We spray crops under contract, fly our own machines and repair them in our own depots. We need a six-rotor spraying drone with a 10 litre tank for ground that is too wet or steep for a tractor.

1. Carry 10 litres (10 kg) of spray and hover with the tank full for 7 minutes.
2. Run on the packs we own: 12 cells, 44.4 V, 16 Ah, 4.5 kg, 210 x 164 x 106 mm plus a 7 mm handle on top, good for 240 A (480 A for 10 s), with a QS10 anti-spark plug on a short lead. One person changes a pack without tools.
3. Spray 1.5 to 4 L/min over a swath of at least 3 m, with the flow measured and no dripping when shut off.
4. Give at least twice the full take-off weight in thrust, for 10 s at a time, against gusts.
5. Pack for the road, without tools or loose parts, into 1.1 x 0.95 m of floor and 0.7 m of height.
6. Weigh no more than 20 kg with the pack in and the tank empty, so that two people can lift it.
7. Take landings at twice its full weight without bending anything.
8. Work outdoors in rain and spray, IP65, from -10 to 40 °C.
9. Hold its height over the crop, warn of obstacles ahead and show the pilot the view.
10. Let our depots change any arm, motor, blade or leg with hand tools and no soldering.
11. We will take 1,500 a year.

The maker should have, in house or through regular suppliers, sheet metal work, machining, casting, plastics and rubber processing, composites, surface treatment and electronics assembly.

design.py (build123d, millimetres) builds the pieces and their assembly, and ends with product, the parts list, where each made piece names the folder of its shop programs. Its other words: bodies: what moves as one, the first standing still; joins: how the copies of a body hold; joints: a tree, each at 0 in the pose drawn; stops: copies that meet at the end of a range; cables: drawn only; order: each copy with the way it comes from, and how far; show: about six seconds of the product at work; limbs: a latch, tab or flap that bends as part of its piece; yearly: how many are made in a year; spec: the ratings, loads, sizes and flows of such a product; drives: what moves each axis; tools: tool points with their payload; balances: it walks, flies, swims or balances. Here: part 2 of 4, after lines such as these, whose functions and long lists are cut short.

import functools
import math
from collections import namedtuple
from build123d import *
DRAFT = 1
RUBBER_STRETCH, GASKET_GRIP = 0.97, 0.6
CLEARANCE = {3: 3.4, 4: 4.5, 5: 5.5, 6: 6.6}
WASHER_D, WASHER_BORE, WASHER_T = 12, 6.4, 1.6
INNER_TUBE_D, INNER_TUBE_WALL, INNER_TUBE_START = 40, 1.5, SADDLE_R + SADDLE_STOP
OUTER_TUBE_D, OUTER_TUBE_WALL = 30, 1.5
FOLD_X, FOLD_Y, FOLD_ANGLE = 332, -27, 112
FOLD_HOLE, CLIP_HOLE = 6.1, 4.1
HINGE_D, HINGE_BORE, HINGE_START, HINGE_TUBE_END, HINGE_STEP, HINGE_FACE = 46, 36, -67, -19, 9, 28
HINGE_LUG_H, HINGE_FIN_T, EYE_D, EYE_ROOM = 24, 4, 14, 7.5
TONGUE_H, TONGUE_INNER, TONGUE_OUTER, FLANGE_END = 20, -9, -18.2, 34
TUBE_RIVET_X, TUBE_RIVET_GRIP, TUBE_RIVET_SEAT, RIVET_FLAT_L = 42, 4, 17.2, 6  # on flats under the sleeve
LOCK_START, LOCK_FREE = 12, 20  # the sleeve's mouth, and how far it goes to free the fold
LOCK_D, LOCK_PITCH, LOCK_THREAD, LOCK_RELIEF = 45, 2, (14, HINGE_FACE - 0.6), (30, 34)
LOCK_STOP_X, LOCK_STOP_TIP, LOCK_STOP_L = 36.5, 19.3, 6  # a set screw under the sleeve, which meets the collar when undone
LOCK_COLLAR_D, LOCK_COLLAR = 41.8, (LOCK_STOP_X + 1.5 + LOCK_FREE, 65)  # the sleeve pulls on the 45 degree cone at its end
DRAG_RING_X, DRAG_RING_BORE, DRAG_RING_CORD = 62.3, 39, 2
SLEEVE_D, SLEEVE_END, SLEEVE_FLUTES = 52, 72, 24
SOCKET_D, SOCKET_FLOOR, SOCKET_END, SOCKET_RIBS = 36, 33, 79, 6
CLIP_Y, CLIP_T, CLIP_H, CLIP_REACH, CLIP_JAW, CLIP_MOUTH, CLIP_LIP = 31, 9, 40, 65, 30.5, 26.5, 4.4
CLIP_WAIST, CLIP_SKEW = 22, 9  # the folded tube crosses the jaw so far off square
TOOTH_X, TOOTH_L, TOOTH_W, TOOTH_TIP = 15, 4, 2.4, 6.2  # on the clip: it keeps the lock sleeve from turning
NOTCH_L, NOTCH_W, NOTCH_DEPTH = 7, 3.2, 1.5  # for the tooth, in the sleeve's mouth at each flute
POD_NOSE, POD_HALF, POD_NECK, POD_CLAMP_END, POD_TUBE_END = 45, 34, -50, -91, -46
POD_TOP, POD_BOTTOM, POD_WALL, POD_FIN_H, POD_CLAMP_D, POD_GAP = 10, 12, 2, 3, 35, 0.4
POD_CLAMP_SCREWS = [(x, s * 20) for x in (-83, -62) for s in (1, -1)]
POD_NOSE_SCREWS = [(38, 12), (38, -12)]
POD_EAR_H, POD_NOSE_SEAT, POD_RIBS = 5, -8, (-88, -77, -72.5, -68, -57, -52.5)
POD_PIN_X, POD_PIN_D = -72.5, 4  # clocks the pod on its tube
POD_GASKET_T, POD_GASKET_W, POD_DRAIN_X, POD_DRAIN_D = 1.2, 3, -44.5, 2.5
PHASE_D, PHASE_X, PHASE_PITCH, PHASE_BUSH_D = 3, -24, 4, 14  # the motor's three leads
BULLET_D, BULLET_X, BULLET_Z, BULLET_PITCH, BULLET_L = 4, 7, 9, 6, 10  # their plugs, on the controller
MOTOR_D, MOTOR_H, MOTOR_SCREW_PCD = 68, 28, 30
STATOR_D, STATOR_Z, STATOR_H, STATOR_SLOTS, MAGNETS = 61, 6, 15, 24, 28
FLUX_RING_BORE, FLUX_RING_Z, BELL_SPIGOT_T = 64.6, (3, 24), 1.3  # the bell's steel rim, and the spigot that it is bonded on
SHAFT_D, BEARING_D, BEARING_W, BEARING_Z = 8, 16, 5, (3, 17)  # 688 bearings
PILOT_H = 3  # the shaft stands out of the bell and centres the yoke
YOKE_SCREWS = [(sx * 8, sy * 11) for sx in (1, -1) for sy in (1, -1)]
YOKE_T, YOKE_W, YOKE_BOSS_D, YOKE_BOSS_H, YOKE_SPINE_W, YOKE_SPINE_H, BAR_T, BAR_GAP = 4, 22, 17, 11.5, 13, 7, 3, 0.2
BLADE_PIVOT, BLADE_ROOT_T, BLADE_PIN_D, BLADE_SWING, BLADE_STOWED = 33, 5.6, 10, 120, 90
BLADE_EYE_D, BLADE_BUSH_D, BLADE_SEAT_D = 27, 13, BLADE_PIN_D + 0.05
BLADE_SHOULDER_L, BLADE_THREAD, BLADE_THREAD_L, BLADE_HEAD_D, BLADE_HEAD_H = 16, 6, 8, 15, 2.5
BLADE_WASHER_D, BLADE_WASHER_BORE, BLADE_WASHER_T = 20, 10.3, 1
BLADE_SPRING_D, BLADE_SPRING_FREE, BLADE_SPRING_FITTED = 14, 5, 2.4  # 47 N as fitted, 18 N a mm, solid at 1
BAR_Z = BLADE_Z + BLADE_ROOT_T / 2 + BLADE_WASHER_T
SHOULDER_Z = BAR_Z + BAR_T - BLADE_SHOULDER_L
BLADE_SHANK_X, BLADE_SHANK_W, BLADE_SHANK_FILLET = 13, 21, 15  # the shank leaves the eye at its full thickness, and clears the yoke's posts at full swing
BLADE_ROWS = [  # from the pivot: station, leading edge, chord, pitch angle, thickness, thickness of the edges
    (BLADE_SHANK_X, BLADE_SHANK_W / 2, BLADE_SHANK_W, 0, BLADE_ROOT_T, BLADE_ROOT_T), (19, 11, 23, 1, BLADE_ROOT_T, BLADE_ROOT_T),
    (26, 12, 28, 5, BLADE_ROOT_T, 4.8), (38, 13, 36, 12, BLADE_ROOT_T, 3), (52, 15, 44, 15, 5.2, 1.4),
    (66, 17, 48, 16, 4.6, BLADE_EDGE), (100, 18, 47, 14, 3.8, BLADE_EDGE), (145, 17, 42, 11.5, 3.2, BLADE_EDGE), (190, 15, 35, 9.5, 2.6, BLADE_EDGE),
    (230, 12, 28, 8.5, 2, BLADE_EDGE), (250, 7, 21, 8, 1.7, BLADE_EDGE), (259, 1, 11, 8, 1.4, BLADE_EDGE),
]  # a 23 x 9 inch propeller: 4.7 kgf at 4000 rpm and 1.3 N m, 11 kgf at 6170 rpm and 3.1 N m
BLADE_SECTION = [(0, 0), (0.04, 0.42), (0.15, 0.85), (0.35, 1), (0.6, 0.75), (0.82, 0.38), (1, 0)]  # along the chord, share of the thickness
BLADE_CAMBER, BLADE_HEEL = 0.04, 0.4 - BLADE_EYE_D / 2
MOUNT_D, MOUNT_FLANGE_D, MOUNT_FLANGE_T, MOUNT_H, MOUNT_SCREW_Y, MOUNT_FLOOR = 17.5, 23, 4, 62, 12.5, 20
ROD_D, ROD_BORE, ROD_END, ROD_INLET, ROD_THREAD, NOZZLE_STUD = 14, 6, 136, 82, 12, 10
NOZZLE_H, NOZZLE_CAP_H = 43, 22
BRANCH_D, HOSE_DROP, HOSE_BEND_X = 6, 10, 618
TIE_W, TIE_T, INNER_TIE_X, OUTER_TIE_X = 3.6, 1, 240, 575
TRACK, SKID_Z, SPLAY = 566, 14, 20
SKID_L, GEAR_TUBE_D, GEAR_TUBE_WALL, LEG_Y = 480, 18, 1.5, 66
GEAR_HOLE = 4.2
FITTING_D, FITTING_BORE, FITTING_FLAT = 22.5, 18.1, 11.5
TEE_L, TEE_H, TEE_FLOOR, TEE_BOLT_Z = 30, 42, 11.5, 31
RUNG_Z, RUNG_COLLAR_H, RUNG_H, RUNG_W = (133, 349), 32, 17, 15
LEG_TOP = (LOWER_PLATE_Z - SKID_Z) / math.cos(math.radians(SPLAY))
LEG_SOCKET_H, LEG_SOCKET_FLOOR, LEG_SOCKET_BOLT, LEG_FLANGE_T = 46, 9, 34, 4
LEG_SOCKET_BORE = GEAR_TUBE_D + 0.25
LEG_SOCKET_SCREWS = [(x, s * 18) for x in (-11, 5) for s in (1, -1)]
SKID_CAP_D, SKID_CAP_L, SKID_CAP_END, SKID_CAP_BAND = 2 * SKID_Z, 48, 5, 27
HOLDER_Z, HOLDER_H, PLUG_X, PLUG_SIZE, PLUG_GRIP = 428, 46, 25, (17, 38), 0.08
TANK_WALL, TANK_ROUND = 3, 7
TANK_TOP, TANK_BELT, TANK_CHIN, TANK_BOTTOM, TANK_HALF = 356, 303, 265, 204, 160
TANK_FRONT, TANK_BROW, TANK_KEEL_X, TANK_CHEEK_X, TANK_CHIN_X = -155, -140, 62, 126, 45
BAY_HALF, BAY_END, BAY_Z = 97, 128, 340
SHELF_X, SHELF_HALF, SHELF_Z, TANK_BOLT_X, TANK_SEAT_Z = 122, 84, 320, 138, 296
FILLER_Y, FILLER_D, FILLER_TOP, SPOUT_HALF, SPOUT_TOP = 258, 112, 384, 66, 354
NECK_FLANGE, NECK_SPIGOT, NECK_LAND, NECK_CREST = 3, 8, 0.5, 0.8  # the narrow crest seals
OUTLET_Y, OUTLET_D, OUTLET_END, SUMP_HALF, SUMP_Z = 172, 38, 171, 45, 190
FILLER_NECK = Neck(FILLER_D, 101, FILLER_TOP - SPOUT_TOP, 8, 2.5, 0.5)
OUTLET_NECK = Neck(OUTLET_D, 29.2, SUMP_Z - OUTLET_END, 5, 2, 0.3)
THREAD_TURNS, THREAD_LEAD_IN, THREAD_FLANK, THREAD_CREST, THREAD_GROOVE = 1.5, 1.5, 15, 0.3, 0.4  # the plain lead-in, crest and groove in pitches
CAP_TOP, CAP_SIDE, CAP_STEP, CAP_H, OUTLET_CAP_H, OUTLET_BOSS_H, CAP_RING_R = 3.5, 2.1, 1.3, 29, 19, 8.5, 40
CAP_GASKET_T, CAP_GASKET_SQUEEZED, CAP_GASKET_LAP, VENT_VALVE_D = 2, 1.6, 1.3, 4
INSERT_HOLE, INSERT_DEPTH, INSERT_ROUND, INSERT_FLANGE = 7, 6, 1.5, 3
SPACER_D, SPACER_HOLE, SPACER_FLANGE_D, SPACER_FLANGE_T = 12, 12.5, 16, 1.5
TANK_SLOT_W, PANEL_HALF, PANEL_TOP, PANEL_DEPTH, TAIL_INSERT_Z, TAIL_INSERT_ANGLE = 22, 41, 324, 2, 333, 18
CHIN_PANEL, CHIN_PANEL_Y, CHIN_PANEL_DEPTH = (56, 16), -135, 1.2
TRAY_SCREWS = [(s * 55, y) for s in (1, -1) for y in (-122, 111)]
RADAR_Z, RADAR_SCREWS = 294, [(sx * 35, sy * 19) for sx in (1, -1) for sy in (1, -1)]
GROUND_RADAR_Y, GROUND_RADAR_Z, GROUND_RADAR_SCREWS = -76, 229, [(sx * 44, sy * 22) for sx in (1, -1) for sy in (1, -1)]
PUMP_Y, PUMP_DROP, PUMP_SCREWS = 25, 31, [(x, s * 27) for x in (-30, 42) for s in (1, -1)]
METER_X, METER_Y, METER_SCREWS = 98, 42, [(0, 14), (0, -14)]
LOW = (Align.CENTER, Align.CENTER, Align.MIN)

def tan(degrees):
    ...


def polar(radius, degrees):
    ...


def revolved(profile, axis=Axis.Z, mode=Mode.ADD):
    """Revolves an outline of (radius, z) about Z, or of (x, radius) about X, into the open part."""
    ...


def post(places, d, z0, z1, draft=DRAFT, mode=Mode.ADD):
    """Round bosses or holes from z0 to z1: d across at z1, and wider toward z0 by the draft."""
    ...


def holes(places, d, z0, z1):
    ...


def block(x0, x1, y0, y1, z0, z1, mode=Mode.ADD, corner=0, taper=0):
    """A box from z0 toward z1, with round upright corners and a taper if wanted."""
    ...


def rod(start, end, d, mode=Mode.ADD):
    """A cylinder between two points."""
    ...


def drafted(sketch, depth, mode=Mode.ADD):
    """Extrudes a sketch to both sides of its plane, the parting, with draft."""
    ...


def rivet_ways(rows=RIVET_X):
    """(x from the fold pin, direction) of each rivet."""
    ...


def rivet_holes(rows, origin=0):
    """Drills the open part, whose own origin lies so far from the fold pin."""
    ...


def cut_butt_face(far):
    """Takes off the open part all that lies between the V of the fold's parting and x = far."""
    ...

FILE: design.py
def socket_bore():
    """The carbon tube's seat, whose ribs centre it in the glue, and the way through its floor, which passes an XT90 plug beside the tongue."""
    radius = OUTER_TUBE_D / 2 + 0.05
    with BuildPart() as bore:
        revolved([(HINGE_FACE, 0), (HINGE_FACE, 14), (SOCKET_FLOOR, 14.1), (SOCKET_FLOOR, 0)], Axis.X)
        split(bisect_by=Plane((HINGE_FACE, TONGUE_INNER + 0.7, 0), z_dir=(tan(DRAFT), 1, 0)))
        revolved([(SOCKET_FLOOR, 0), (SOCKET_FLOOR, radius), (SOCKET_END, radius + 0.45), (SOCKET_END, 0)], Axis.X)
        with BuildSketch(Plane.XZ, mode=Mode.PRIVATE) as rib:
            Polygon((SOCKET_FLOOR + 6, radius + 0.01), (SOCKET_END - 3, radius + 0.01), (SOCKET_END - 0.5, radius + 0.6), (SOCKET_FLOOR + 6, radius + 0.6), align=None)
        for k in range(SOCKET_RIBS):
            extrude(Rot(360 * k / SOCKET_RIBS, 0, 0) * rib.sketch, 0.8, both=True, mode=Mode.SUBTRACT)
        with BuildSketch(Plane.YZ.offset(SOCKET_FLOOR)) as coring:
            with Locations((-12.4, 0)):
                SlotOverall(12, 3.4, rotation=90)
        extrude(coring.sketch, HINGE_FACE + 0.8 - SOCKET_FLOOR, taper=DRAFT)
    return bore.part


def make_outer_hinge(drilled=True):
    """Bonded and riveted on the carbon tube. Its tongue swings on the fold pin, and the lock sleeve pulls on the cone behind its collar."""
    body, collar, (start, end) = SOCKET_D / 2, LOCK_COLLAR_D / 2, LOCK_COLLAR
    floor, half = DRAG_RING_BORE / 2 + 0.1, 0.65 * DRAG_RING_CORD
    groove = [(DRAG_RING_X - half - 0.2, collar), (DRAG_RING_X - half, floor), (DRAG_RING_X + half, floor), (DRAG_RING_X + half + 0.2, collar)]
    with BuildPart() as hinge:
        revolved([(HINGE_FACE, 0), (HINGE_FACE, collar), (HINGE_FACE + 2.6, collar), (HINGE_FACE + 4, 19.5), (FLANGE_END, 19.4), (FLANGE_END + 2, body), (start, body), (start + 0.3, collar), *groove,
                  (end, collar), (end + collar - body, body), (SOCKET_END - 1, body), (SOCKET_END, body - 1), (SOCKET_END, 0)], Axis.X)
        cut_butt_face(0)
        for x, way in rivet_ways([TUBE_RIVET_X]):
            with BuildSketch(Plane(Vector(x, 0, 0) + way * TUBE_RIVET_SEAT, x_dir=(1, 0, 0), z_dir=way)) as flat:
                Rectangle(RIVET_FLAT_L, 2 * RIVET_FLAT_L)
            extrude(flat.sketch, 1, taper=-45, mode=Mode.SUBTRACT)
        with BuildSketch() as tongue:
            with Locations((0, FOLD_Y)):
                Circle(EYE_D / 2)
            Polygon((-6, FOLD_Y + 2), (6, FOLD_Y + 2), (10, TONGUE_OUTER), (HINGE_FACE + 2, TONGUE_OUTER), (HINGE_FACE + 2, TONGUE_INNER), (1, TONGUE_INNER), align=None)
        drafted(tongue.sketch, TONGUE_H / 2)
        for s in (1, -1):
            with BuildSketch(Plane.XY.offset(s * 1.5)) as pocket:
                with Locations((18.5, (TONGUE_INNER + TONGUE_OUTER) / 2)):
                    SlotOverall(17, 2.6)
                add(rounded_polygon([(-0.8, -20.3, 1), (4.9, -21, 1), (7.3, -16, 1), (7.3, -12.2, 1), (3, -12.2, 1)]))
            extrude(pocket.sketch, s * TONGUE_H / 2, taper=-DRAFT, mode=Mode.SUBTRACT)
        add(socket_bore(), mode=Mode.SUBTRACT)
        if drilled:
            holes([(0, FOLD_Y)], FOLD_HOLE, -TONGUE_H, TONGUE_H)
            rivet_holes([TUBE_RIVET_X])
        else:
            post([(0, FOLD_Y)], FOLD_HOLE - 0.8, TONGUE_H, -TONGUE_H, 0.5, Mode.SUBTRACT)
    return hinge.part


def thread_blank(d, pitch):
    """The radius at which a nut's bore is moulded before its thread is cut."""
    return d / 2 - 0.54 * pitch


def make_lock_sleeve(threaded=True):
    """The fluted union nut that locks the fold: it screws onto the inner half, and its cone draws the outer half against the butt face. Its axis is Z, from its mouth."""
    outer, crest, blank, tail = SLEEVE_D / 2, LOCK_D / 2, thread_blank(LOCK_D, LOCK_PITCH), SOCKET_D / 2 + 0.3
    floor, cone, end = (x - LOCK_START for x in (LOCK_RELIEF[1], LOCK_COLLAR[1], SLEEVE_END))
    nut = [(crest, floor), (crest, 0.5)] if threaded else [(blank + 0.25, 1.4)]
    plain, collar = blank - 0.33, LOCK_COLLAR_D / 2
    with BuildPart() as sleeve:
        revolved([(crest + 0.5, 0), (outer, 0), (outer - 0.5, end - 14), (outer - 2.5, end - 1), (outer - 3.5, end), (tail, end), (tail + 0.1, cone + collar - tail - 0.1), (plain, cone + collar - plain), (blank, floor), *nut])
        for k in range(SLEEVE_FLUTES):
            angle = 360 * k / SLEEVE_FLUTES
            rod((*polar(outer + 1.1, angle), -1), (*polar(outer - 0.1, angle), end + 1), 3, Mode.SUBTRACT)
        with BuildSketch() as notches:
            with PolarLocations(outer, SLEEVE_FLUTES):
                Rectangle(2 * NOTCH_DEPTH, NOTCH_W)
        extrude(notches.sketch, NOTCH_L, taper=DRAFT, mode=Mode.SUBTRACT)
        if threaded:
            rod((LOCK_STOP_TIP, 0, LOCK_STOP_X - LOCK_START), (outer, 0, LOCK_STOP_X - LOCK_START), 3, Mode.SUBTRACT)
    return sleeve.part


def make_drag_ring():
    """Rubs in the lock sleeve, so that it stays where it is left. Ring and bore take silicone grease, so that a hand turns the sleeve and feels it seat"""
    with BuildPart() as ring:
        Torus((DRAG_RING_BORE + DRAG_RING_CORD) / 2, DRAG_RING_CORD / 2)
    return ring.part


def clip_pins():
    """The two drafted halves of the clip's eye."""
    halves = []
    for s in (1, -1):
        with BuildPart() as half:
            post([(0, 0)], CLIP_HOLE + 0.1, s * (CLIP_H / 2 + 0.3), 0, 0.55)
        halves.append(half.part)
    return halves


def make_stowage_clip():
    """Swings out from beside the lock, and the neighbour's folded tube snaps into its jaws; its pin is Z. Swung shut, its tooth keeps the lock sleeve from turning."""
    half, inner, outer, lip = CLIP_H / 2, CLIP_JAW / 2, CLIP_JAW / 2 + CLIP_LIP, CLIP_MOUTH / 2
    throat = (CLIP_REACH + math.sqrt(inner**2 - lip**2), lip)
    waist = CLIP_WAIST / 2
    edge = [(0, half - 1), (8, half - 1), (24, waist), (CLIP_REACH - 8, waist), (CLIP_REACH, outer - 1.5), (CLIP_REACH + 8, outer - 1.5), (CLIP_REACH + 22, half), (CLIP_REACH + 23, half - 2.5), throat, (throat[0] - 3, lip - 2)]
    faces, fall = [Plane.XZ * Pos(CLIP_REACH, 0) * Rot(turn, 0, 0) for turn in (0, 180)], CLIP_T / 2 * tan(DRAFT)
    with BuildPart() as clip:
        with Locations(*faces):
            Cone(outer, outer - fall, CLIP_T / 2, align=LOW)
        split(bisect_by=Plane.YZ.offset(throat[0]), keep=Keep.BOTTOM)
        with BuildSketch(Plane.XZ) as side:
            Polygon(*[(x, -z) for x, z in edge], *reversed(edge), align=None)
        drafted(side.sketch, CLIP_T / 2)
        with Locations(*faces):
            Cone(inner, inner + CLIP_T / 2 * tan(CLIP_SKEW), CLIP_T / 2, align=LOW, mode=Mode.SUBTRACT)
        with BuildSketch() as pockets:
            with Locations((28.5, 0)):
                with GridLocations(15.5, 7.3, 3, 5):
                    Rectangle(13.5, 5.3)
            rim = [(0, half - 3), (7.5, half - 3), (23.5, waist - 2), (CLIP_REACH, waist - 2)]
            Polygon(*[(x, -z) for x, z in rim], *reversed(rim), align=None, mode=Mode.INTERSECT)
            with Locations((CLIP_REACH, 0)):
                Circle(outer - 0.1, mode=Mode.SUBTRACT)
        for s in (1, -1):
            extrude(Plane.XZ.offset(s * 1.3) * pockets.sketch, s * CLIP_T / 2, mode=Mode.SUBTRACT)
        for length, width, reach in ((TOOTH_L + 1, 7, CLIP_T / 2 - 0.2), (TOOTH_L, TOOTH_W, TOOTH_TIP)):  # a cross rib, and the tooth on it
            with BuildSketch(Plane.XZ.offset(1)) as tooth:
                with Locations((TOOTH_X, 0)):
                    Rectangle(length, width)
            extrude(tooth.sketch, reach - 1, taper=DRAFT)
        Cylinder(5, CLIP_H + 0.6, align=Align.CENTER)
        add(clip_pins(), mode=Mode.SUBTRACT)
    return clip.part


# ================================================================ drive units
POD_CORNERS, POD_ROUND = [(POD_NOSE, 17), (26, POD_HALF), (-22, POD_HALF), (POD_NECK, POD_CLAMP_D / 2 + 1)], 16


def pod_plan(inset=0):
    with BuildSketch() as plan:
        Polygon(*POD_CORNERS, *[(x, -y) for x, y in reversed(POD_CORNERS)], align=None)
        fillet([v for v in plan.vertices() if v.X > POD_NECK + 1], POD_ROUND)
        if inset:
            offset(amount=-inset)
    return plan.sketch


def pod_tube_way(start):
    """The clamp's bore, which narrows to a way for the leads."""
    with BuildPart() as way:
        revolved([(start, 0), (start, OUTER_TUBE_D / 2), (POD_TUBE_END + 1, OUTER_TUBE_D / 2), (POD_TUBE_END + 8, 6.5), (POD_TUBE_END + 8, 0)], Axis.X)
    return way.part


def pod_room(depth, way, wall):
    with BuildPart() as room:
        extrude(pod_plan(wall), way * (depth - wall - (way > 0)), taper=5)
        fillet(room.faces().sort_by(Axis.Z)[-(way > 0)].edges(), 1)
        post(POD_NOSE_SCREWS + [(x + 3.6, 1.16 * y) for x, y in POD_NOSE_SCREWS], 9, way * depth, 0, 3, Mode.SUBTRACT)
    return room.part


def pod_half(depth, way):
    """One half of a motor pod, open toward z = 0: the controller's room and half of the tube clamp. The halves touch only at two pads in the nose, so the clamp can close."""
    radius = POD_CLAMP_D / 2
    with BuildPart() as half:
        extrude(pod_plan(), way * depth, taper=5)
        fillet(half.faces().sort_by(Axis.Z)[-(way > 0)].edges(), 2.5)
        ribs = [(x + dx, radius + dr) for x in POD_RIBS for dx, dr in ((-1.2, 0), (-0.7, 1), (0.7, 1), (1.2, 0))]
        revolved([(POD_CLAMP_END, 0), (POD_CLAMP_END + 1, radius), *ribs, (POD_TUBE_END + 3, radius), (POD_TUBE_END + 9, 9), (POD_TUBE_END + 9, 0)], Axis.X)
        block(POD_CLAMP_END + 3, POD_NECK + 3, -24, 24, 0, way * POD_EAR_H, corner=4, taper=3)
        split(bisect_by=Plane.XY.offset(way * POD_GAP), keep=Keep.TOP if way > 0 else Keep.BOTTOM)
        post(POD_NOSE_SCREWS, 6, way * POD_GAP, 0, 10)
        add([pod_room(depth, way, POD_WALL), pod_tube_way(POD_CLAMP_END - 1)], mode=Mode.SUBTRACT)
    return half.part


def motor_screws():
    return [polar(MOTOR_SCREW_PCD / 2, 45 + 90 * k) for k in range(4)]


def motor_lead_holes():
    return [(PHASE_X, k * PHASE_PITCH) for k in (-1, 0, 1)]


def pod_gasket_outline():
    """(x, y, corner radius) round a horseshoe that lies on the pod's rim, with both ends against the tube."""
    rim = [Vector(POD_NOSE, 0), *map(Vector, POD_CORNERS)]
    inside = []
    for before, corner, after in zip(rim, rim[1:], rim[2:]):
        a, b = (corner - before).normalized(), (after - corner).normalized()
        inside.append(corner + Vector(-a.Y - b.Y, a.X + b.X) / (1 + a.dot(b)) * POD_GASKET_W)
    tube, neck = OUTER_TUBE_D / 2 - 0.2, POD_CORNERS[-1][1]
    half = [*[(x, y, POD_ROUND) for x, y in POD_CORNERS[:-1]], (POD_NECK, neck, 0), (POD_NECK - 6, neck, 0), (POD_NECK - 6, tube, 0), (POD_NECK, tube, 0), *[(p.X, p.Y, POD_ROUND - POD_GASKET_W) for p in reversed(inside)]]
    return half + [(x, -y, r) for x, y, r in reversed(half)]


def make_pod_gasket():
    with BuildPart() as gasket:
        extrude(rounded_polygon(pod_gasket_outline()), POD_GASKET_T, dir=(0, 0, 1))
    return gasket.part


def make_pod_deck(drilled=True):
    with BuildPart() as deck:
        add(pod_half(POD_TOP, 1))
        if drilled:
            holes(POD_CLAMP_SCREWS, CLEARANCE[3], 0, POD_EAR_H)
            holes(POD_NOSE_SCREWS, 3, 0, POD_TOP)
            holes(motor_screws(), CLEARANCE[4], 0, POD_TOP)
            holes([(PHASE_X, 0)], PHASE_BUSH_D, 0, POD_TOP)
    return deck.part


def mount_screws():
    return [(0, MOUNT_SCREW_Y), (0, -MOUNT_SCREW_Y)]


def make_pod_tray(drilled=True):
    with BuildPart() as tray:
        add(pod_half(POD_BOTTOM, -1))
        with BuildSketch(Plane.XY.offset(0.5 - POD_BOTTOM)) as fins:
            with Locations(*[(s * x, 0) for s in (1, -1) for x in (15, 20, 25, 30)]):
                Rectangle(2.2, 40)
            RectangleRounded(23.5, 37, 8)
        extrude(fins.sketch, -0.5 - POD_FIN_H, taper=5)
        post([(POD_PIN_X, 0)], POD_PIN_D - 0.1, -OUTER_TUBE_D / 2 - 0.5, OUTER_TUBE_WALL - OUTER_TUBE_D / 2, 2)
        post(POD_NOSE_SCREWS, 6.2, -POD_BOTTOM - 1, POD_NOSE_SEAT, 3, Mode.SUBTRACT)
        if drilled:
            holes(POD_CLAMP_SCREWS, 3, -POD_EAR_H, 0)
            holes(POD_NOSE_SCREWS, CLEARANCE[3], -POD_BOTTOM, 0)
            holes(mount_screws(), 3, -POD_BOTTOM - POD_FIN_H, 0)
            holes([(POD_DRAIN_X, 0)], POD_DRAIN_D, -POD_CLAMP_D, 0)
    return tray.part


def make_motor_controller():
    """Potted board with its capacitors and six switches"""
    with BuildPart() as controller:
        block(-28, 28, -22, 22, 0, 6, corner=6)
        for y in (-14, 14):
            rod((2, y, 8), (20, y, 8), 10)
        with Locations((-12, 0, 6)):
            with GridLocations(11, 12, 2, 3):
                Box(8, 9, 2, align=LOW)
        block(BULLET_X - 8, BULLET_X, -8.8, 8.8, 6, BULLET_Z + 3)
        for k in (-1, 0, 1):
            rod((BULLET_X - 7, k * BULLET_PITCH, BULLET_Z), (BULLET_X, k * BULLET_PITCH, BULLET_Z), BULLET_D - 0.02, Mode.SUBTRACT)
    return controller.part


def make_phase_plug():
    """A sleeved bullet on one of the motor's leads; it passes the hole in the deck"""
    with BuildPart() as plug:
        revolved([(-6.5, 0), (-6.5, BULLET_D / 2 - 0.5), (-6, BULLET_D / 2), (0, BULLET_D / 2), (0, 2.75), (BULLET_L, 2.75), (BULLET_L, 0)], Axis.X)
    return plug.part


def make_motor_lead_bush():
    """Carries the three leads through the deck"""
    with BuildPart() as bush:
        post([(PHASE_X, 0)], PHASE_BUSH_D, 0, -POD_WALL - 1, 0)
        holes(motor_lead_holes(), PHASE_D, 0, -POD_WALL - 1)
    return bush.part


def make_motor_base():
    with BuildPart() as base:
        top = BEARING_Z[1] + BEARING_W
        revolved([(BEARING_D / 2 + 0.5, 0), (MOTOR_D / 2 - 1, 0), (MOTOR_D / 2 - 1, 2), (19, 2), (19, STATOR_Z), (11, STATOR_Z), (11, top), (BEARING_D / 2, top), (BEARING_D / 2, BEARING_Z[1]),
                  (7, BEARING_Z[1]), (7, BEARING_Z[0] + BEARING_W), (BEARING_D / 2, BEARING_Z[0] + BEARING_W), (BEARING_D / 2, 0.5)])
        holes(motor_screws(), 4, 0, STATOR_Z)
        holes(motor_lead_holes(), PHASE_D + 0.5, 0, 2)
    return base.part


def make_motor_stator():
    with BuildPart() as stator:
        with BuildSketch(Plane.XY.offset(STATOR_Z)):
            Circle(STATOR_D / 2)
            Circle(STATOR_D / 2 - 1.3, mode=Mode.SUBTRACT)
            with PolarLocations(STATOR_D / 2, STATOR_SLOTS, 180 / STATOR_SLOTS):
                Rectangle(4, 1.8, mode=Mode.SUBTRACT)
            with PolarLocations(24.5, STATOR_SLOTS):
                Rectangle(10.4, 2.4)
            Circle(20.5)
            with PolarLocations(15, 4, 45):
                Circle(3, mode=Mode.SUBTRACT)
            Circle(11, mode=Mode.SUBTRACT)
        extrude(amount=STATOR_H)
    return stator.part


def make_motor_winding():
    with BuildPart() as winding:
        with PolarLocations(24.8, STATOR_SLOTS):
            with Locations((0, 0, STATOR_Z + STATOR_H / 2)):
                Box(8, 5, STATOR_H + 4)
                Box(8, 2.4, STATOR_H, mode=Mode.SUBTRACT)
        revolved([(23, STATOR_Z - 2.8), (26, STATOR_Z - 2.8), (26, STATOR_Z - 1.5), (23, STATOR_Z - 1.5)])
    return winding.part

def make_motor_bell():
    radius, spigot, foot, shoulder = MOTOR_D / 2, FLUX_RING_BORE / 2, STATOR_Z + STATOR_H, FLUX_RING_Z[1]
    with BuildPart() as bell:
        revolved([(spigot - BELL_SPIGOT_T, foot), (spigot, foot), (spigot, shoulder), (radius, shoulder), (radius, MOTOR_H - 1.5), (radius - 1.5, MOTOR_H), (SHAFT_D / 2, MOTOR_H),
                  (SHAFT_D / 2, 22), (5.3, 22), (5.3, 22.5), (17, 22.5), (20, MOTOR_H - 2.5), (spigot - BELL_SPIGOT_T, MOTOR_H - 2.5)])
        with BuildSketch(Plane.XY.offset(MOTOR_H)):
            with PolarLocations(26, 10):
                SlotOverall(10, 6, rotation=70)
        extrude(amount=-3, mode=Mode.SUBTRACT)
        holes(YOKE_SCREWS, 3, 22, MOTOR_H)
    return bell.part


def make_motor_flux_ring():
    """The bell's steel rim: the magnets are bonded in it, and it carries their flux from pole to pole."""
    with BuildPart() as ring:
        post([(0, 0)], MOTOR_D, *FLUX_RING_Z, 0)
        holes([(0, 0)], FLUX_RING_BORE, *FLUX_RING_Z)
    return ring.part


def make_motor_magnets():
    with BuildPart() as magnets:
        with BuildSketch(Plane.XY.offset(STATOR_Z)):
            Circle(FLUX_RING_BORE / 2)
            Circle(STATOR_D / 2 + 0.4, mode=Mode.SUBTRACT)
            with PolarLocations(STATOR_D / 2, MAGNETS):
                Rectangle(3, 1.2, mode=Mode.SUBTRACT)
        extrude(amount=STATOR_H)
    return magnets.part


def make_motor_shaft():
    pilot, top = SHAFT_D / 2 - 0.01, MOTOR_H + PILOT_H
    with BuildPart() as shaft:
        revolved([(0, 1), (5.3, 1), (5.3, BEARING_Z[0]), (SHAFT_D / 2, BEARING_Z[0]), (SHAFT_D / 2, MOTOR_H), (pilot, MOTOR_H), (pilot, top - 0.5), (pilot - 0.5, top), (0, top)])
    return shaft.part


def make_motor_bearing_outer():
    with BuildPart() as ring:
        revolved([(5.5, 0.3), (7, 0.3), (7, 0), (BEARING_D / 2, 0), (BEARING_D / 2, BEARING_W), (7, BEARING_W), (7, BEARING_W - 0.3), (5.5, BEARING_W - 0.3)])
    return ring.part


def make_motor_bearing_inner():
    with BuildPart() as ring:
        revolved([(SHAFT_D / 2, 0), (5.3, 0), (5.3, BEARING_W), (SHAFT_D / 2, BEARING_W)])
    return ring.part


def blade_pivots():
    return [(BLADE_PIVOT, 0), (-BLADE_PIVOT, 0)]


def make_blade_yoke(drilled=True):
    with BuildPart() as yoke:
        with BuildSketch() as foot:
            SlotCenterToCenter(2 * BLADE_PIVOT, YOKE_W)
            RectangleRounded(26, 31, 5)
        extrude(foot.sketch, YOKE_T, taper=3)
        post(blade_pivots(), YOKE_BOSS_D, 1, YOKE_BOSS_H, 4)
        block(-BLADE_PIVOT, BLADE_PIVOT, -YOKE_SPINE_W / 2, YOKE_SPINE_W / 2, 1, YOKE_SPINE_H, taper=3)
        fillet([edge for wire in yoke.faces().filter_by(Plane.XY).sort_by(Axis.Z)[1].inner_wires() for edge in wire.edges()], 0.8)
        post([(0, 0)], 4, YOKE_T, BAR_Z - BAR_GAP, 2)
        for s in (1, -1):
            block(s * 14.5, s * 18.5, -5.5, 5.5, YOKE_T, BAR_Z - BAR_GAP, corner=1.5, taper=2)
        post(blade_pivots(), BLADE_THREAD - 2, YOKE_BOSS_H, 0, 1.5, Mode.SUBTRACT)
        post(blade_pivots(), BLADE_PIN_D - 1.2, YOKE_BOSS_H, SHOULDER_Z + 0.5, 5, Mode.SUBTRACT)
        post([(0, 0)], SHAFT_D - 1.6, 0, PILOT_H + 0.5, 5, Mode.SUBTRACT)
        if drilled:
            holes(YOKE_SCREWS, CLEARANCE[3], 0, YOKE_T)
            holes([(0, 0)], SHAFT_D, 0, PILOT_H + 1)
            holes(blade_pivots(), BLADE_THREAD, 0, YOKE_BOSS_H)
            holes(blade_pivots(), BLADE_SEAT_D, SHOULDER_Z, YOKE_BOSS_H)  # the bolt's shoulder seats on this flat floor
    return yoke.part


def bar_outline():
    """(x, y, corner radius) round the bar, which narrows so that a key passes to the yoke's screws."""
    quarter = [(BLADE_PIVOT + 12, YOKE_W / 2, 10), (23, YOKE_W / 2, 6), (15, 7, 6)]
    half = quarter + [(-x, y, r) for x, y, r in reversed(quarter)]
    return half + [(-x, -y, r) for x, y, r in half]


def rounded_polygon(corners):
    with BuildSketch() as plan:
        Polygon(*[c[:2] for c in corners], align=None)
        for x, y, radius in corners:
            if radius:
                fillet(plan.vertices().sort_by_distance((x, y, 0))[0], radius)
    return plan.sketch


def make_blade_bar():
    with BuildPart() as bar:
        extrude(rounded_polygon(bar_outline()), BAR_T)
        holes(blade_pivots(), BLADE_PIN_D + 0.1, 0, BAR_T)
    return bar.part


def blade_point(row, along, above, hand):
    """A point of a section: along runs from 0 at the leading edge to 1, above is the height over the camber line."""
    x, lead, chord, pitch, _, _ = row
    y = lead - along * chord * polar(1, pitch)[0]
    camber = BLADE_CAMBER * min(pitch / 8, 1) * chord * 4 * along * (1 - along)
    return Vector(x, hand * y, y * tan(pitch) + camber + above)


def blade_section(row, hand):
    """Back and face of the aerofoil, joined by blunt edges that are drafted both ways from the parting."""
    _, _, chord, _, thickness, edge = row
    inset = edge / 2 * tan(DRAFT) / chord
    back, face = [[blade_point(row, inset + s * (1 - 2 * inset), side * (edge + f * (thickness - edge)) / 2, hand) for s, f in BLADE_SECTION] for side in (1, -1)]
    with BuildLine() as section:
        for points in (back, face):
            add(Edge.make_spline(points, parameters=[math.sqrt(s) for s, _ in BLADE_SECTION]))
        Polyline(back[0], blade_point(row, 0, 0, hand), face[0])
        Polyline(back[-1], blade_point(row, 1, 0, hand), face[-1])
    return Face(section.wire())


def blade(hand):
    """A cambered, twisted blade along +x from its pivot; hand 1 turns anticlockwise seen from above. Its solid shank runs from the eye into the aerofoil without a step."""
    sections = [blade_section(row, hand) for row in BLADE_ROWS]
    with BuildPart() as wing:
        with BuildSketch() as root:
            Circle(BLADE_EYE_D / 2)
            Rectangle(BLADE_EYE_D, BLADE_SHANK_W, align=(Align.MIN, Align.CENTER))
            fillet(root.vertices().group_by(Axis.X)[-2], BLADE_SHANK_FILLET)
            with Locations((BLADE_HEEL, 0)):
                Rectangle(2, YOKE_W, align=(Align.MAX, Align.CENTER), mode=Mode.SUBTRACT)
        drafted(root.sketch, BLADE_ROOT_T / 2)
        split(bisect_by=Plane.YZ.offset(BLADE_SHANK_X), keep=Keep.BOTTOM)
        loft(sections)
        holes([(0, 0)], BLADE_BUSH_D, -BLADE_ROOT_T, BLADE_ROOT_T)
    return wing.part


def make_blade_ccw():
    return blade(1)


def make_blade_cw():
    return blade(-1)


def make_blade_bush():
    """Moulded into the blade's eye, over which it spreads the 2.1 kN pull of full speed"""
    with BuildPart() as bush:
        Cylinder(BLADE_BUSH_D / 2, BLADE_ROOT_T)
        Cylinder(BLADE_PIN_D / 2 + 0.03, BLADE_ROOT_T, mode=Mode.SUBTRACT)
    return bush.part


def make_blade_bolt():
    """Shoulder screw with a low head, set to 5 N m: its shoulder then presses the yoke's seat with 85 MPa, half of what that bears."""
    shoulder, tip, head = -BLADE_SHOULDER_L, -BLADE_SHOULDER_L - BLADE_THREAD_L, BLADE_HEAD_D / 2
    with BuildPart() as bolt:
        revolved([(0, BLADE_HEAD_H), (head - 1.5, BLADE_HEAD_H), (head, BLADE_HEAD_H - 1), (head, 0), (BLADE_PIN_D / 2, 0), (BLADE_PIN_D / 2, shoulder), (BLADE_THREAD / 2, shoulder), (BLADE_THREAD / 2, tip), (0, tip)])
        key_socket(4, BLADE_HEAD_H, 4)
    return bolt.part


def make_blade_washer():
    return flat_ring(BLADE_WASHER_BORE, BLADE_WASHER_D, BLADE_WASHER_T)


def make_blade_wave_washer():
    """Lies under the blade and gives it its friction; lift presses the blade the same way, against the bar. Its turns are drawn as one ring"""
    return flat_ring(BLADE_WASHER_BORE, BLADE_SPRING_D, BLADE_SPRING_FITTED)


# ================================================================ drop rods and nozzles
def make_rod_mount():
    with BuildPart() as mount:
        with BuildSketch() as flange:
            Circle(MOUNT_FLANGE_D / 2)
            SlotCenterToCenter(2 * MOUNT_SCREW_Y, 10, rotation=90)
        extrude(flange.sketch, -MOUNT_FLANGE_T, taper=2)
        revolved([(0, -1), (11.3, -1), (11.3, -MOUNT_FLANGE_T), (10.3, 2 - MOUNT_FLOOR), (MOUNT_D / 2 + 0.5, -MOUNT_FLOOR), (MOUNT_D / 2, -MOUNT_H), (0, -MOUNT_H)])
        post(mount_screws(), 6.2, -MOUNT_FLOOR, -MOUNT_FLANGE_T, 1, Mode.SUBTRACT)
        post([(0, 0)], 13, 0, 2.5 - MOUNT_FLOOR, 2, Mode.SUBTRACT)
        post([(0, 0)], ROD_D + 0.1, -MOUNT_H, -MOUNT_FLOOR, 0.5, Mode.SUBTRACT)
        holes(mount_screws(), CLEARANCE[3], -MOUNT_FLANGE_T, 0)
    return mount.part


def make_drop_rod():
    with BuildPart() as tube:
        revolved([(ROD_BORE / 2, -MOUNT_FLOOR), (ROD_D / 2, -MOUNT_FLOOR), (ROD_D / 2, -ROD_END), (5, -ROD_END), (5, ROD_THREAD - ROD_END), (4.5, ROD_THREAD - ROD_END), (4.5, ROD_THREAD + 2 - ROD_END), (ROD_BORE / 2, ROD_THREAD + 2.9 - ROD_END)])
        rod((0, 0, -ROD_INLET), (-ROD_D, 0, -ROD_INLET), 5, Mode.SUBTRACT)
    return tube.part


INLET_KNEE, INLET_WAY, INLET_L = Vector(-ROD_D / 2 - 6, 0, 0), Vector(-polar(1, 55)[0], 0, polar(1, 55)[1]), 28


def make_rod_inlet():
    """Push-in elbow, M5 to 6 mm tube."""
    with BuildPart() as elbow:
        rod((-ROD_BORE / 2, 0, 0), INLET_KNEE, 5)
        rod((-ROD_D / 2, 0, 0), INLET_KNEE + Vector(-4, 0, 0), 9)
        rod(INLET_KNEE, INLET_KNEE + INLET_WAY * 12, 7.5)
        rod(INLET_KNEE + INLET_WAY * 10, INLET_KNEE + INLET_WAY * (INLET_L - 3), 11)
        rod(INLET_KNEE + INLET_WAY * 10, INLET_KNEE + INLET_WAY * (INLET_L - 1.5), 8.5)
        rod(INLET_KNEE + INLET_WAY * (INLET_L - 1.5), INLET_KNEE + INLET_WAY * INLET_L, 11)
        rod((0, 0, 0), INLET_KNEE + Vector(-1.5, 0, 0), 2.8, Mode.SUBTRACT)
        rod(INLET_KNEE, INLET_KNEE + INLET_WAY * INLET_L, 2.6, Mode.SUBTRACT)
        rod(INLET_KNEE + INLET_WAY * 14, INLET_KNEE + INLET_WAY * INLET_L, 6, Mode.SUBTRACT)
    return elbow.part


def hose_tie(tube_d):
    """A cable tie round an arm's tube and the hose that hangs under it."""
    with BuildPart() as tie:
        for grow, mode in ((TIE_T, Mode.ADD), (0, Mode.SUBTRACT)):
            tube, hose, drop = tube_d / 2 + grow, BRANCH_D / 2 + grow, tube_d / 2 + HOSE_DROP
            side = math.degrees(math.asin((tube - hose) / drop))
            (x1, y1), (x2, y2) = polar(tube, -side), polar(hose, -side)
            with BuildSketch(Plane.YZ) as loop:
                Circle(tube)
                with Locations((0, -drop)):
                    Circle(hose)
                Polygon((x1, y1), (-x1, y1), (-x2, y2 - drop), (x2, y2 - drop), align=None)
            extrude(loop.sketch, TIE_W / 2, both=True, mode=mode)
    return tie.part


def make_inner_tie():
    return hose_tie(INNER_TUBE_D)


def make_outer_tie():
    return hose_tie(OUTER_TUBE_D)


def make_nozzle_body():
    """With its anti-drip diaphragm valve on the side toward the hub."""
    with BuildPart() as nozzle:
        revolved([(0, NOZZLE_STUD), (5, NOZZLE_STUD), (5, 0), (9.5, 0), (9.5, -7), (7.5, -8), (7.5, -NOZZLE_H - 10), (0, -NOZZLE_H - 10)])
        with Locations((0, 0, -23)):
            with Locations(Rot(0, -90, 0)):
                Cylinder(9, 12, align=LOW)
        with BuildSketch(Plane.YZ.offset(-11)) as nut:
            with Locations((0, -23)):
                Circle(13)
                with PolarLocations(13, 8):
                    Circle(1.8)
        extrude(nut.sketch, -11)
        rod((-22, 0, -23), (-29, 0, -23), 17)
        holes([(0, 0)], 5, -NOZZLE_H - 10, NOZZLE_STUD)
    return nozzle.part


def make_nozzle_cap():
    """With the tip, which is turned until its fan lies across the flight, and then clamped by the cap; the slit runs along y."""
    with BuildPart() as cap:
        revolved([(7.5, 0), (12, 0), (12.5, -1), (12.5, -16), (10.5, -20), (5, -20), (4, -NOZZLE_CAP_H), (0.6, -NOZZLE_CAP_H), (2.5, -10), (7.5, -10)])
        block(-1.5, 1.5, -14.5, 14.5, -1, -14, corner=1, taper=1)  # wings for the fingers
        holes([(0, 0)], 15, -10, 0)
        holes([(0, 0)], 4, -15, -9)
        block(-0.5, 0.5, -5, 5, -NOZZLE_CAP_H, 1.5 - NOZZLE_CAP_H, Mode.SUBTRACT)
    return cap.part


# ================================================================ landing gear
LEG_L = LEG_TOP - LEG_SOCKET_FLOOR - TEE_FLOOR


def leg_holes():
    """Heights of the cross bolts, from the skid's axis."""
    return [TEE_BOLT_Z, *RUNG_Z, LEG_TOP - LEG_SOCKET_BOLT]


def cross_hole(y, z, d=CLEARANCE[4]):
    rod((-20, y, z), (20, y, z), d, Mode.SUBTRACT)


def bolt_pads(y, z):
    """Flat seats for a cross bolt's head and nut."""
    with Locations(Plane.YZ * Pos(y, z), Plane.YZ * Pos(y, z) * Rot(180, 0, 0)):
        Cone(5.5, 4.6, FITTING_FLAT, align=LOW)


def leg(with_plug):
    with BuildPart() as tube:
        post([(0, 0)], GEAR_TUBE_D, 0, LEG_L, 0)
        holes([(0, 0)], GEAR_TUBE_D - 2 * GEAR_TUBE_WALL, 0, LEG_L)
        for z in leg_holes():
            cross_hole(0, z - TEE_FLOOR, GEAR_HOLE)
        if with_plug:
            rod((0, -20, HOLDER_Z - TEE_FLOOR), (0, 20, HOLDER_Z - TEE_FLOOR), GEAR_HOLE, Mode.SUBTRACT)
    return tube.part


def make_leg():
    return leg(False)


def make_plug_leg():
    return leg(True)


def make_skid():
    with BuildPart() as tube:
        rod((0, -SKID_L / 2, 0), (0, SKID_L / 2, 0), GEAR_TUBE_D)
        rod((0, -SKID_L / 2, 0), (0, SKID_L / 2, 0), GEAR_TUBE_D - 2 * GEAR_TUBE_WALL, Mode.SUBTRACT)
        for y in (LEG_Y, -LEG_Y):
            cross_hole(y, 0, GEAR_HOLE)
    return tube.part


def make_skid_cap():
    radius, bore = SKID_CAP_D / 2, RUBBER_STRETCH * GEAR_TUBE_D / 2
    with BuildPart() as cap:
        revolved([(bore, 0), (bore + 1.5, 0), (radius, 18), (radius, SKID_CAP_BAND - 1), (radius - 0.7, SKID_CAP_BAND), (radius, SKID_CAP_BAND + 1), (radius, SKID_CAP_L), (0, SKID_CAP_L), (0, SKID_CAP_L - SKID_CAP_END), (bore, SKID_CAP_L - SKID_CAP_END)])
        fillet(cap.edges().filter_by(GeomType.CIRCLE).sort_by(Axis.Z)[-1], 5)
    return cap.part


def tube_seat(start, end):
    """A moulded seat for a gear tube, close at start and drafted toward its mouth at end."""
    way = Vector(end) - Vector(start)
    with BuildPart() as seat:
        with Locations(Plane(start, z_dir=way)):
            Cone(FITTING_BORE / 2, FITTING_BORE / 2 + way.length * tan(0.5), way.length, align=LOW)
    return seat.part


def tee_socket():
    """The leg's seat in a tee, and the drain under it."""
    with BuildPart() as socket:
        add(tube_seat((0, 0, TEE_FLOOR), (0, 0, TEE_H)))
        post([(0, 0)], 13.5, TEE_FLOOR, 0)
    return socket.part


def make_skid_tee():
    with BuildPart() as tee:
        rod((0, -TEE_L / 2, 0), (0, TEE_L / 2, 0), FITTING_D)
        post([(0, 0)], FITTING_D - 0.2, 0, TEE_H, 0)
        for z in (0, TEE_BOLT_Z):
            bolt_pads(0, z)
        add(tube_seat((0, -TEE_L / 2, 0), (0, TEE_L / 2, 0)), mode=Mode.SUBTRACT)
        add(tee_socket(), mode=Mode.SUBTRACT)
        for z in (0, TEE_BOLT_Z):
            cross_hole(0, z)
    return tee.part


def rung_pockets():
    with BuildPart() as pockets:
        with BuildSketch(Plane.XY.offset(-RUNG_H / 2)) as cells:
            with GridLocations(1, 29.5, 1, 4):
                RectangleRounded(RUNG_W - 4.6, 27.5, 1.5)
            with Locations((0, LEG_Y), (0, -LEG_Y)):
                Circle(FITTING_D / 2, mode=Mode.SUBTRACT)
        extrude(cells.sketch, RUNG_H - 3, taper=DRAFT)
    return pockets.part


def make_rung(drilled=True):
    """A channel, open below, between two collars that slide on the legs."""
    parting, end = -RUNG_H / 2, RUNG_COLLAR_H / 2
    with BuildPart() as rung:
        block(-RUNG_W / 2, RUNG_W / 2, -LEG_Y, LEG_Y, parting, -parting, taper=DRAFT)
        fillet(rung.faces().sort_by(Axis.Z)[-1].edges().filter_by(Axis.Y), 4.5)
        for far in (end, -end):
            post([(0, LEG_Y), (0, -LEG_Y)], FITTING_D + 0.2 - 2 * abs(far - parting) * tan(0.6), parting, far, 0.6)
            for y in (LEG_Y, -LEG_Y):
                block(-FITTING_FLAT - 0.04, FITTING_FLAT + 0.04, y - 4.5, y + 4.5, parting, far, taper=0.55)
        add(rung_pockets(), mode=Mode.SUBTRACT)
        for y in (LEG_Y, -LEG_Y):
            add(tube_seat((0, y, end), (0, y, -end)), mode=Mode.SUBTRACT)
            if drilled:
                cross_hole(y, 0)
    return rung.part


def leg_flange_plane():
    """The hub's underside, as the leg socket sees it."""
    return Plane(Rot(0, SPLAY, 0))


def make_leg_socket(drilled=True):
    """Z is the leg's axis, and the origin lies where that meets the hub."""
    top = leg_flange_plane()
    with BuildPart() as socket:
        with BuildSketch(Plane.XY.offset(12)) as flange:
            with Locations((-2, 0)):
                RectangleRounded(33, 49, 5)
        extrude(flange.sketch, -26, taper=1.5)
        split(bisect_by=top.offset(-LEG_FLANGE_T))
        post([(0, 0)], FITTING_D, 8, -LEG_SOCKET_H, 0.8)
        with BuildSketch(Plane.XY.offset(8)) as pads:
            Rectangle(2 * FITTING_FLAT + 2.4, 10.5)
        extrude(pads.sketch, -8 - LEG_SOCKET_BOLT - 7, taper=DRAFT)
        split(bisect_by=top, keep=Keep.BOTTOM)
        post([(0, 0)], 14.5, -LEG_SOCKET_H, 8, 1.5, Mode.SUBTRACT)
        if drilled:
            seat = LEG_SOCKET_BORE / 2
            revolved([(0, -LEG_SOCKET_H), (seat, -LEG_SOCKET_H), (seat, -LEG_SOCKET_FLOOR), (0, seat * tan(31) - LEG_SOCKET_FLOOR)], mode=Mode.SUBTRACT)
            cross_hole(0, -LEG_SOCKET_BOLT)
            with Locations(top):
                with Locations(*LEG_SOCKET_SCREWS):
                    Cylinder(CLEARANCE[4] / 2, 2 * LEG_FLANGE_T + 1, mode=Mode.SUBTRACT)
    return socket.part


def make_plug_holder():
    """A collar on the leg, with a frame beside it for the battery socket, which faces the nose."""
    width, height = PLUG_SIZE
    with BuildPart() as holder:
        with BuildSketch(Plane.XZ) as frame:
            with Locations((PLUG_X, 0)):
                RectangleRounded(width + 5.4, height + 5.4, 4)
            with Locations((12.5, 0)):
                Rectangle(8, 3)
            with Locations((13, 15), (13, -15)):
                Rectangle(10, 3)
        drafted(frame.sketch, 14)
        post([(0, 0)], FITTING_D, -HOLDER_H / 2, HOLDER_H / 2, 0)
        with Locations(Plane.XZ, Plane.XZ * Rot(180, 0, 0)):
            Cone(5.5, 4.6, FITTING_FLAT, align=LOW)
        with BuildSketch(Plane.XZ) as window:
            with Locations((PLUG_X, 0)):
                RectangleRounded(width, height, 2)
        for way in (1, -1):
            extrude(window.sketch, way * 15, taper=-0.5, mode=Mode.SUBTRACT)
        add(tube_seat((0, 0, -HOLDER_H / 2), (0, 0, HOLDER_H / 2)), mode=Mode.SUBTRACT)
        rod((0, -20, 0), (0, 20, 0), CLEARANCE[4], Mode.SUBTRACT)
    return holder.part


def plug_body(y0, y1, grow):
    with BuildPart() as body:
        with BuildSketch(Plane.XZ.offset(-y0)) as face:
            RectangleRounded(PLUG_SIZE[0] + 2 * grow, PLUG_SIZE[1] + 2 * grow, 2 + max(grow, 0))
        extrude(face.sketch, y0 - y1)
    return body.part


def make_battery_socket():
    with BuildPart() as socket:
        add(plug_body(-14, 16, -0.05))
        add(plug_body(-19, -14, 2))
        add(plug_body(-19, -6, -2), mode=Mode.SUBTRACT)
    return socket.part


def make_battery_plug():
    with BuildPart() as plug:
        add(plug_body(-19, -6, PLUG_GRIP / 2 - 2))
        add(plug_body(-37, -19, -0.5))
    return plug.part


def make_status_lamp():
    with BuildPart() as lamp:
        block(-11, 11, -21, -5, -17, 17, corner=3)
        holes([(0, 0)], GEAR_TUBE_D, -17, 17)
        rod((0, -21, 0), (0, -20, 0), 12, Mode.SUBTRACT)
    return lamp.part


# ================================================================ tank
def tank_facets():
    """Three corners of each facet of the tank's left half."""
    brow, cheek, chin = (110, TANK_BROW, TANK_TOP), (TANK_CHEEK_X, TANK_FRONT, TANK_BELT), (TANK_CHIN_X, TANK_FRONT - 11, TANK_CHIN)
    flank, hip, rump = (TANK_HALF, -92, TANK_BELT), (TANK_HALF, 125, TANK_BELT), (134, 192, TANK_BELT)
    across = lambda p: (-p[0], *p[1:])
    return [
        (brow, across(brow), (0, 0, TANK_TOP)), (brow, cheek, across(cheek)), (brow, cheek, flank), (flank, hip, (142, 0, TANK_TOP)),
        (hip, rump, (105, 171, TANK_TOP)), (rump, across(rump), (0, 171, TANK_TOP)),
        (flank, hip, (TANK_KEEL_X, 0, TANK_BOTTOM)), (cheek, flank, (TANK_KEEL_X, -45, TANK_BOTTOM)), (cheek, chin, (TANK_KEEL_X, -70, TANK_BOTTOM)),
        (chin, across(chin), (0, -80, TANK_BOTTOM)), (hip, rump, (TANK_KEEL_X, 115, TANK_BOTTOM)), (rump, across(rump), (0, 140, TANK_BOTTOM)),
        ((0, 0, TANK_BOTTOM), (9, 0, TANK_BOTTOM), (0, 9, TANK_BOTTOM)),
    ]


def facet_plane(corners):
    a, b, c = map(Vector, corners)
    normal = (b - a).cross(c - a).normalized()
    return Plane(a, z_dir=normal if normal.dot(a - Vector(0, 0, TANK_BELT)) > 0 else -normal)


def recess(x0, x1, y0, y1, z0, z1, grow):
    """A drafted pocket with round corners, from its floor at z0 out to z1."""
    way = 1 if z1 > z0 else -1
    with BuildPart() as pocket:
        block(x0 - grow, x1 + grow, y0 - grow, y1 + grow, z0 - way * grow, z1, corner=7 + grow, taper=-3)
        fillet(pocket.faces().sort_by(Axis.Z)[-(way < 0)].edges(), 3 + grow)
    return pocket.part


def tank_bolts():
    return [(sx * TANK_BOLT_X, sy * LEG_Y) for sx in (1, -1) for sy in (1, -1)]


def flank_place(x, y):
    """On the sloping underside at x; z points outward and x up the slope."""
    way = Vector(TANK_HALF - TANK_KEEL_X, 0, TANK_BELT - TANK_BOTTOM).normalized()
    return Plane((x, y, TANK_BOTTOM + (x - TANK_KEEL_X) * way.Z / way.X), x_dir=way, z_dir=(way.Z, 0, -way.X)).location


def front_place(z):
    """On the tank's front at height z; z points ahead and y up."""
    lean = (TANK_BROW - TANK_FRONT) / (TANK_TOP - TANK_BELT)
    return Plane((0, TANK_FRONT + lean * (z - TANK_BELT), z), x_dir=(1, 0, 0), z_dir=(0, -1, lean)).location


def radar_panel(skin):
    """The sunk panel in the tank's front; its top runs out upright, so that it leaves the mould."""
    floor = front_place(PANEL_TOP) * Pos(0, 0, -PANEL_DEPTH - skin)
    with BuildPart() as panel:
        block(-80, 80, -200, -120, 240, TANK_TOP - 5)
        split(bisect_by=Plane(floor))
        split(bisect_by=Plane(floor.position, z_dir=(0, -1, tan(3))))
        for s in (1, -1):
            split(bisect_by=Plane(floor * Pos(s * (PANEL_HALF + skin / 2), 0, 0) * Rot(0, -s * 45, 0)))
    return panel.part


def chin_panel(skin):
    """The shallow panel in the chin, ahead of the terrain radar."""
    chin = facet_plane(tank_facets()[9])
    centre = Vector(0, CHIN_PANEL_Y, TANK_CHIN + (TANK_FRONT - 11 - CHIN_PANEL_Y) * chin.z_dir.Y / chin.z_dir.Z)
    with BuildPart() as panel:
        with BuildSketch(Plane(centre, x_dir=(1, 0, 0), z_dir=chin.z_dir).offset(-CHIN_PANEL_DEPTH - skin)) as floor:
            RectangleRounded(CHIN_PANEL[0] + skin, CHIN_PANEL[1] + skin, 6 + skin / 2)
        extrude(floor.sketch, CHIN_PANEL_DEPTH + 0.5, taper=-45)
    return panel.part


def tank_core(skin):
    with BuildPart() as core:
        block(-200, 200, -250, 250, 150, 400)
        for corners in tank_facets():
            for side in (1, -1):
                split(bisect_by=facet_plane([(side * x, y, z) for x, y, z in corners]).offset(-TANK_ROUND), keep=Keep.BOTTOM)
        offset(amount=TANK_ROUND - skin, kind=Kind.ARC)
    return core.part


def tank_spout(skin):
    """The tail, which carries the filler above and the sump below."""
    with BuildPart() as spout:
        for z, half, end in ((SUMP_Z + skin, SUMP_HALF, OUTLET_Y + 3 + 0.55 * skin), (TANK_BELT + 0.4 * skin, SPOUT_HALF + 2, FILLER_Y), (SPOUT_TOP - skin, SPOUT_HALF, FILLER_Y)):
            with BuildSketch(Plane.XY.offset(z)):
                with Locations((0, (end + 115) / 2)):
                    SlotCenterToCenter(end - 115, 2 * (half - skin), rotation=90)
        loft(ruled=True)
        fillet(spout.faces().sort_by(Axis.Z)[0].edges() + spout.faces().sort_by(Axis.Z)[-1].edges(), 6 - skin)
    return spout.part


def tank_body(skin):
    """The tank's outside moved inward by skin."""
    with BuildPart() as body:
        if skin:  # the wall eases round the crease between core and spout
            add(tank_core(0.8 * skin))
            add(tank_spout(0.8 * skin), mode=Mode.INTERSECT)
        add(tank_core(skin))
        add(tank_spout(skin))
        add(recess(-BAY_HALF, BAY_HALF, -200, BAY_END, BAY_Z, 370, skin), mode=Mode.SUBTRACT)
        add(radar_panel(skin), mode=Mode.SUBTRACT)
        add(chin_panel(skin), mode=Mode.SUBTRACT)
        add(recess(-58, 58, -200, GROUND_RADAR_Y + 38, GROUND_RADAR_Z, 190, skin), mode=Mode.SUBTRACT)
        for s in (1, -1):
            add(recess(*sorted((s * SHELF_X, s * 200)), -SHELF_HALF, SHELF_HALF, SHELF_Z, 370, skin), mode=Mode.SUBTRACT)
            ends = [(flank_place(x, 8) * Pos(way * skin, 0, 10.5)).position for x, way in ((72, -1), (142, 1))]
            with BuildPart() as groove:
                rod(*[(s * p.X, p.Y, p.Z) for p in ends], 28 + 2 * skin)
                fillet(groove.edges().filter_by(GeomType.CIRCLE), 13 + skin)
            add(groove.part, mode=Mode.SUBTRACT)
        for x, y in tank_bolts():
            add(recess(*sorted((x - math.copysign(19, x), x + math.copysign(30, x))), y - TANK_SLOT_W / 2, y + TANK_SLOT_W / 2, TANK_SEAT_Z, 250, skin), mode=Mode.SUBTRACT)
        holes(tank_bolts(), SPACER_HOLE + 2 * skin, TANK_SEAT_Z - 1, SHELF_Z + 1)
        with BuildPart(mode=Mode.PRIVATE) as pocket:  # blind, so that no insert reaches the liquid
            Cylinder(INSERT_HOLE / 2 + skin, 2 * (INSERT_DEPTH + skin))
            fillet(pocket.edges().filter_by(GeomType.CIRCLE), INSERT_ROUND + skin)
        with Locations(*insert_places(), *spare_places()):
            add(pocket.part, mode=Mode.SUBTRACT)
    return body.part


def mount_places():
    """Where the tray, the radars, the pump and the flow meter sit on the tank; z points outward."""
    return {
        "tray": (Pos(0, 0, BAY_Z), TRAY_SCREWS),
        "radar": (front_place(RADAR_Z) * Pos(0, 0, -PANEL_DEPTH), RADAR_SCREWS),
        "ground radar": (Pos(0, GROUND_RADAR_Y, GROUND_RADAR_Z) * Rot(180, 0, 0), GROUND_RADAR_SCREWS),
        "pump": (Pos(0, PUMP_Y, TANK_BOTTOM) * Rot(180, 0, 0), PUMP_SCREWS),
        "meter": (flank_place(METER_X, METER_Y), METER_SCREWS),
    }


def insert_places():
    return [place * Pos(x, y) for place, screws in mount_places().values() for x, y in screws]


def spare_places():
    """Inserts for other radars: two more in the front panel, and two in the tail."""
    lean = 2 / (SPOUT_TOP - TANK_BELT)
    radius = SPOUT_HALF + lean * (SPOUT_TOP - TAIL_INSERT_Z)
    tail = [Pos(0, FILLER_Y, TAIL_INSERT_Z) * Rot(0, 0, s * TAIL_INSERT_ANGLE) * Plane((0, radius, 0), z_dir=(0, 1, lean)).location for s in (1, -1)]
    return [mount_places()["radar"][0] * Pos(s * RADAR_SCREWS[0][0], 0) for s in (1, -1)] + tail


def neck_hole(d):
    return d - 4


def thread_turn(radius, depth, width, pitch, z, share=1):
    """One turn, or a share of it, of a right-hand trapezoidal ridge that is width wide at radius; it starts on +x at z."""
    foot = width / 2 + depth * tan(THREAD_FLANK)
    with BuildPart() as ridge:
        with BuildSketch(Plane.XZ) as section:
            Polygon((radius - depth, z - foot), (radius, z - width / 2), (radius, z + width / 2), (radius - depth, z + foot), align=None)
        sweep(section.sketch, Edge.make_helix(pitch, share * pitch, radius, (0, 0, z)), is_frenet=True)
    return ridge.part


def thread_start(size):
    """The middle of the neck's ridge at its lower end, from the cap's gasket seat."""
    return -(THREAD_LEAD_IN + THREAD_TURNS) * size.pitch

def neck(size):
    """A neck that is spin welded into the tank. Its plain end centres the cap before the thread catches; z = 0 is the underside of its flange."""
    radius, bore, spigot, root = size.d / 2, size.bore / 2, neck_hole(size.d) / 2 - 0.1, size.d / 2 - size.depth
    start = size.height + CAP_GASKET_SQUEEZED + thread_start(size)
    with BuildPart() as ring:
        revolved([(bore + 0.4, -NECK_SPIGOT), (spigot - 0.1, -NECK_SPIGOT), (spigot, 0), (radius + 4, 0), (radius + 4, NECK_FLANGE - 0.3), (root, NECK_FLANGE),
                  (root, size.height - NECK_CREST), (bore + NECK_LAND, size.height), (bore, size.height)])
        for turn in range(math.ceil(THREAD_TURNS)):
            add(thread_turn(radius, size.depth + 0.3, THREAD_CREST * size.pitch, size.pitch, start + turn * size.pitch, min(THREAD_TURNS - turn, 1)))
    return ring.part


def make_filler_neck():
    return neck(FILLER_NECK)


def make_outlet_neck():
    return neck(OUTLET_NECK)


def make_tank():
    with BuildPart() as tank:
        add(tank_body(0))
        add(tank_body(TANK_WALL), mode=Mode.SUBTRACT)
        holes([(0, FILLER_Y)], neck_hole(FILLER_D), SPOUT_TOP - 2 * TANK_WALL, SPOUT_TOP)
        holes([(0, OUTLET_Y)], neck_hole(OUTLET_D), SUMP_Z, SUMP_Z + 2 * TANK_WALL)
    return tank.part


def make_tank_insert():
    """Closed-end brass insert, melted into its pocket; its flange is the seat."""
    with BuildPart() as insert:
        revolved([(2, INSERT_FLANGE), (5, INSERT_FLANGE), (5, 0), (INSERT_HOLE / 2, 0), (INSERT_HOLE / 2, -INSERT_DEPTH), (0, -INSERT_DEPTH), (0, -4.5), (2, -4.5)])
        fillet(insert.edges().filter_by(GeomType.CIRCLE).sort_by(Axis.Z)[0], INSERT_ROUND)
    return insert.part


def make_tank_spacer():
    """Bears on the washer under the bracket's slot and takes the bolt's preload; the tank lies on its flange"""
    seat, bore = TANK_SEAT_Z - SHELF_Z, WASHER_BORE / 2
    with BuildPart() as sleeve:
        revolved([(bore, 0), (SPACER_D / 2, 0), (SPACER_D / 2, seat), (SPACER_FLANGE_D / 2, seat), (SPACER_FLANGE_D / 2, seat - SPACER_FLANGE_T), (bore, seat - SPACER_FLANGE_T)])
    return sleeve.part


def cap_bore(size):
    """The radius of the crests of a cap's thread."""
    return size.d / 2 + size.play - size.depth


def cap_radius(size):
    return size.d / 2 + size.play + CAP_SIDE


def groove_start(size):
    """The middle of the cap's groove on +x. Drawn tight, its lower flank bears on the neck's ridge."""
    return thread_start(size) + (THREAD_GROOVE - THREAD_CREST) * size.pitch / 2 + size.play * tan(THREAD_FLANK) - 0.03
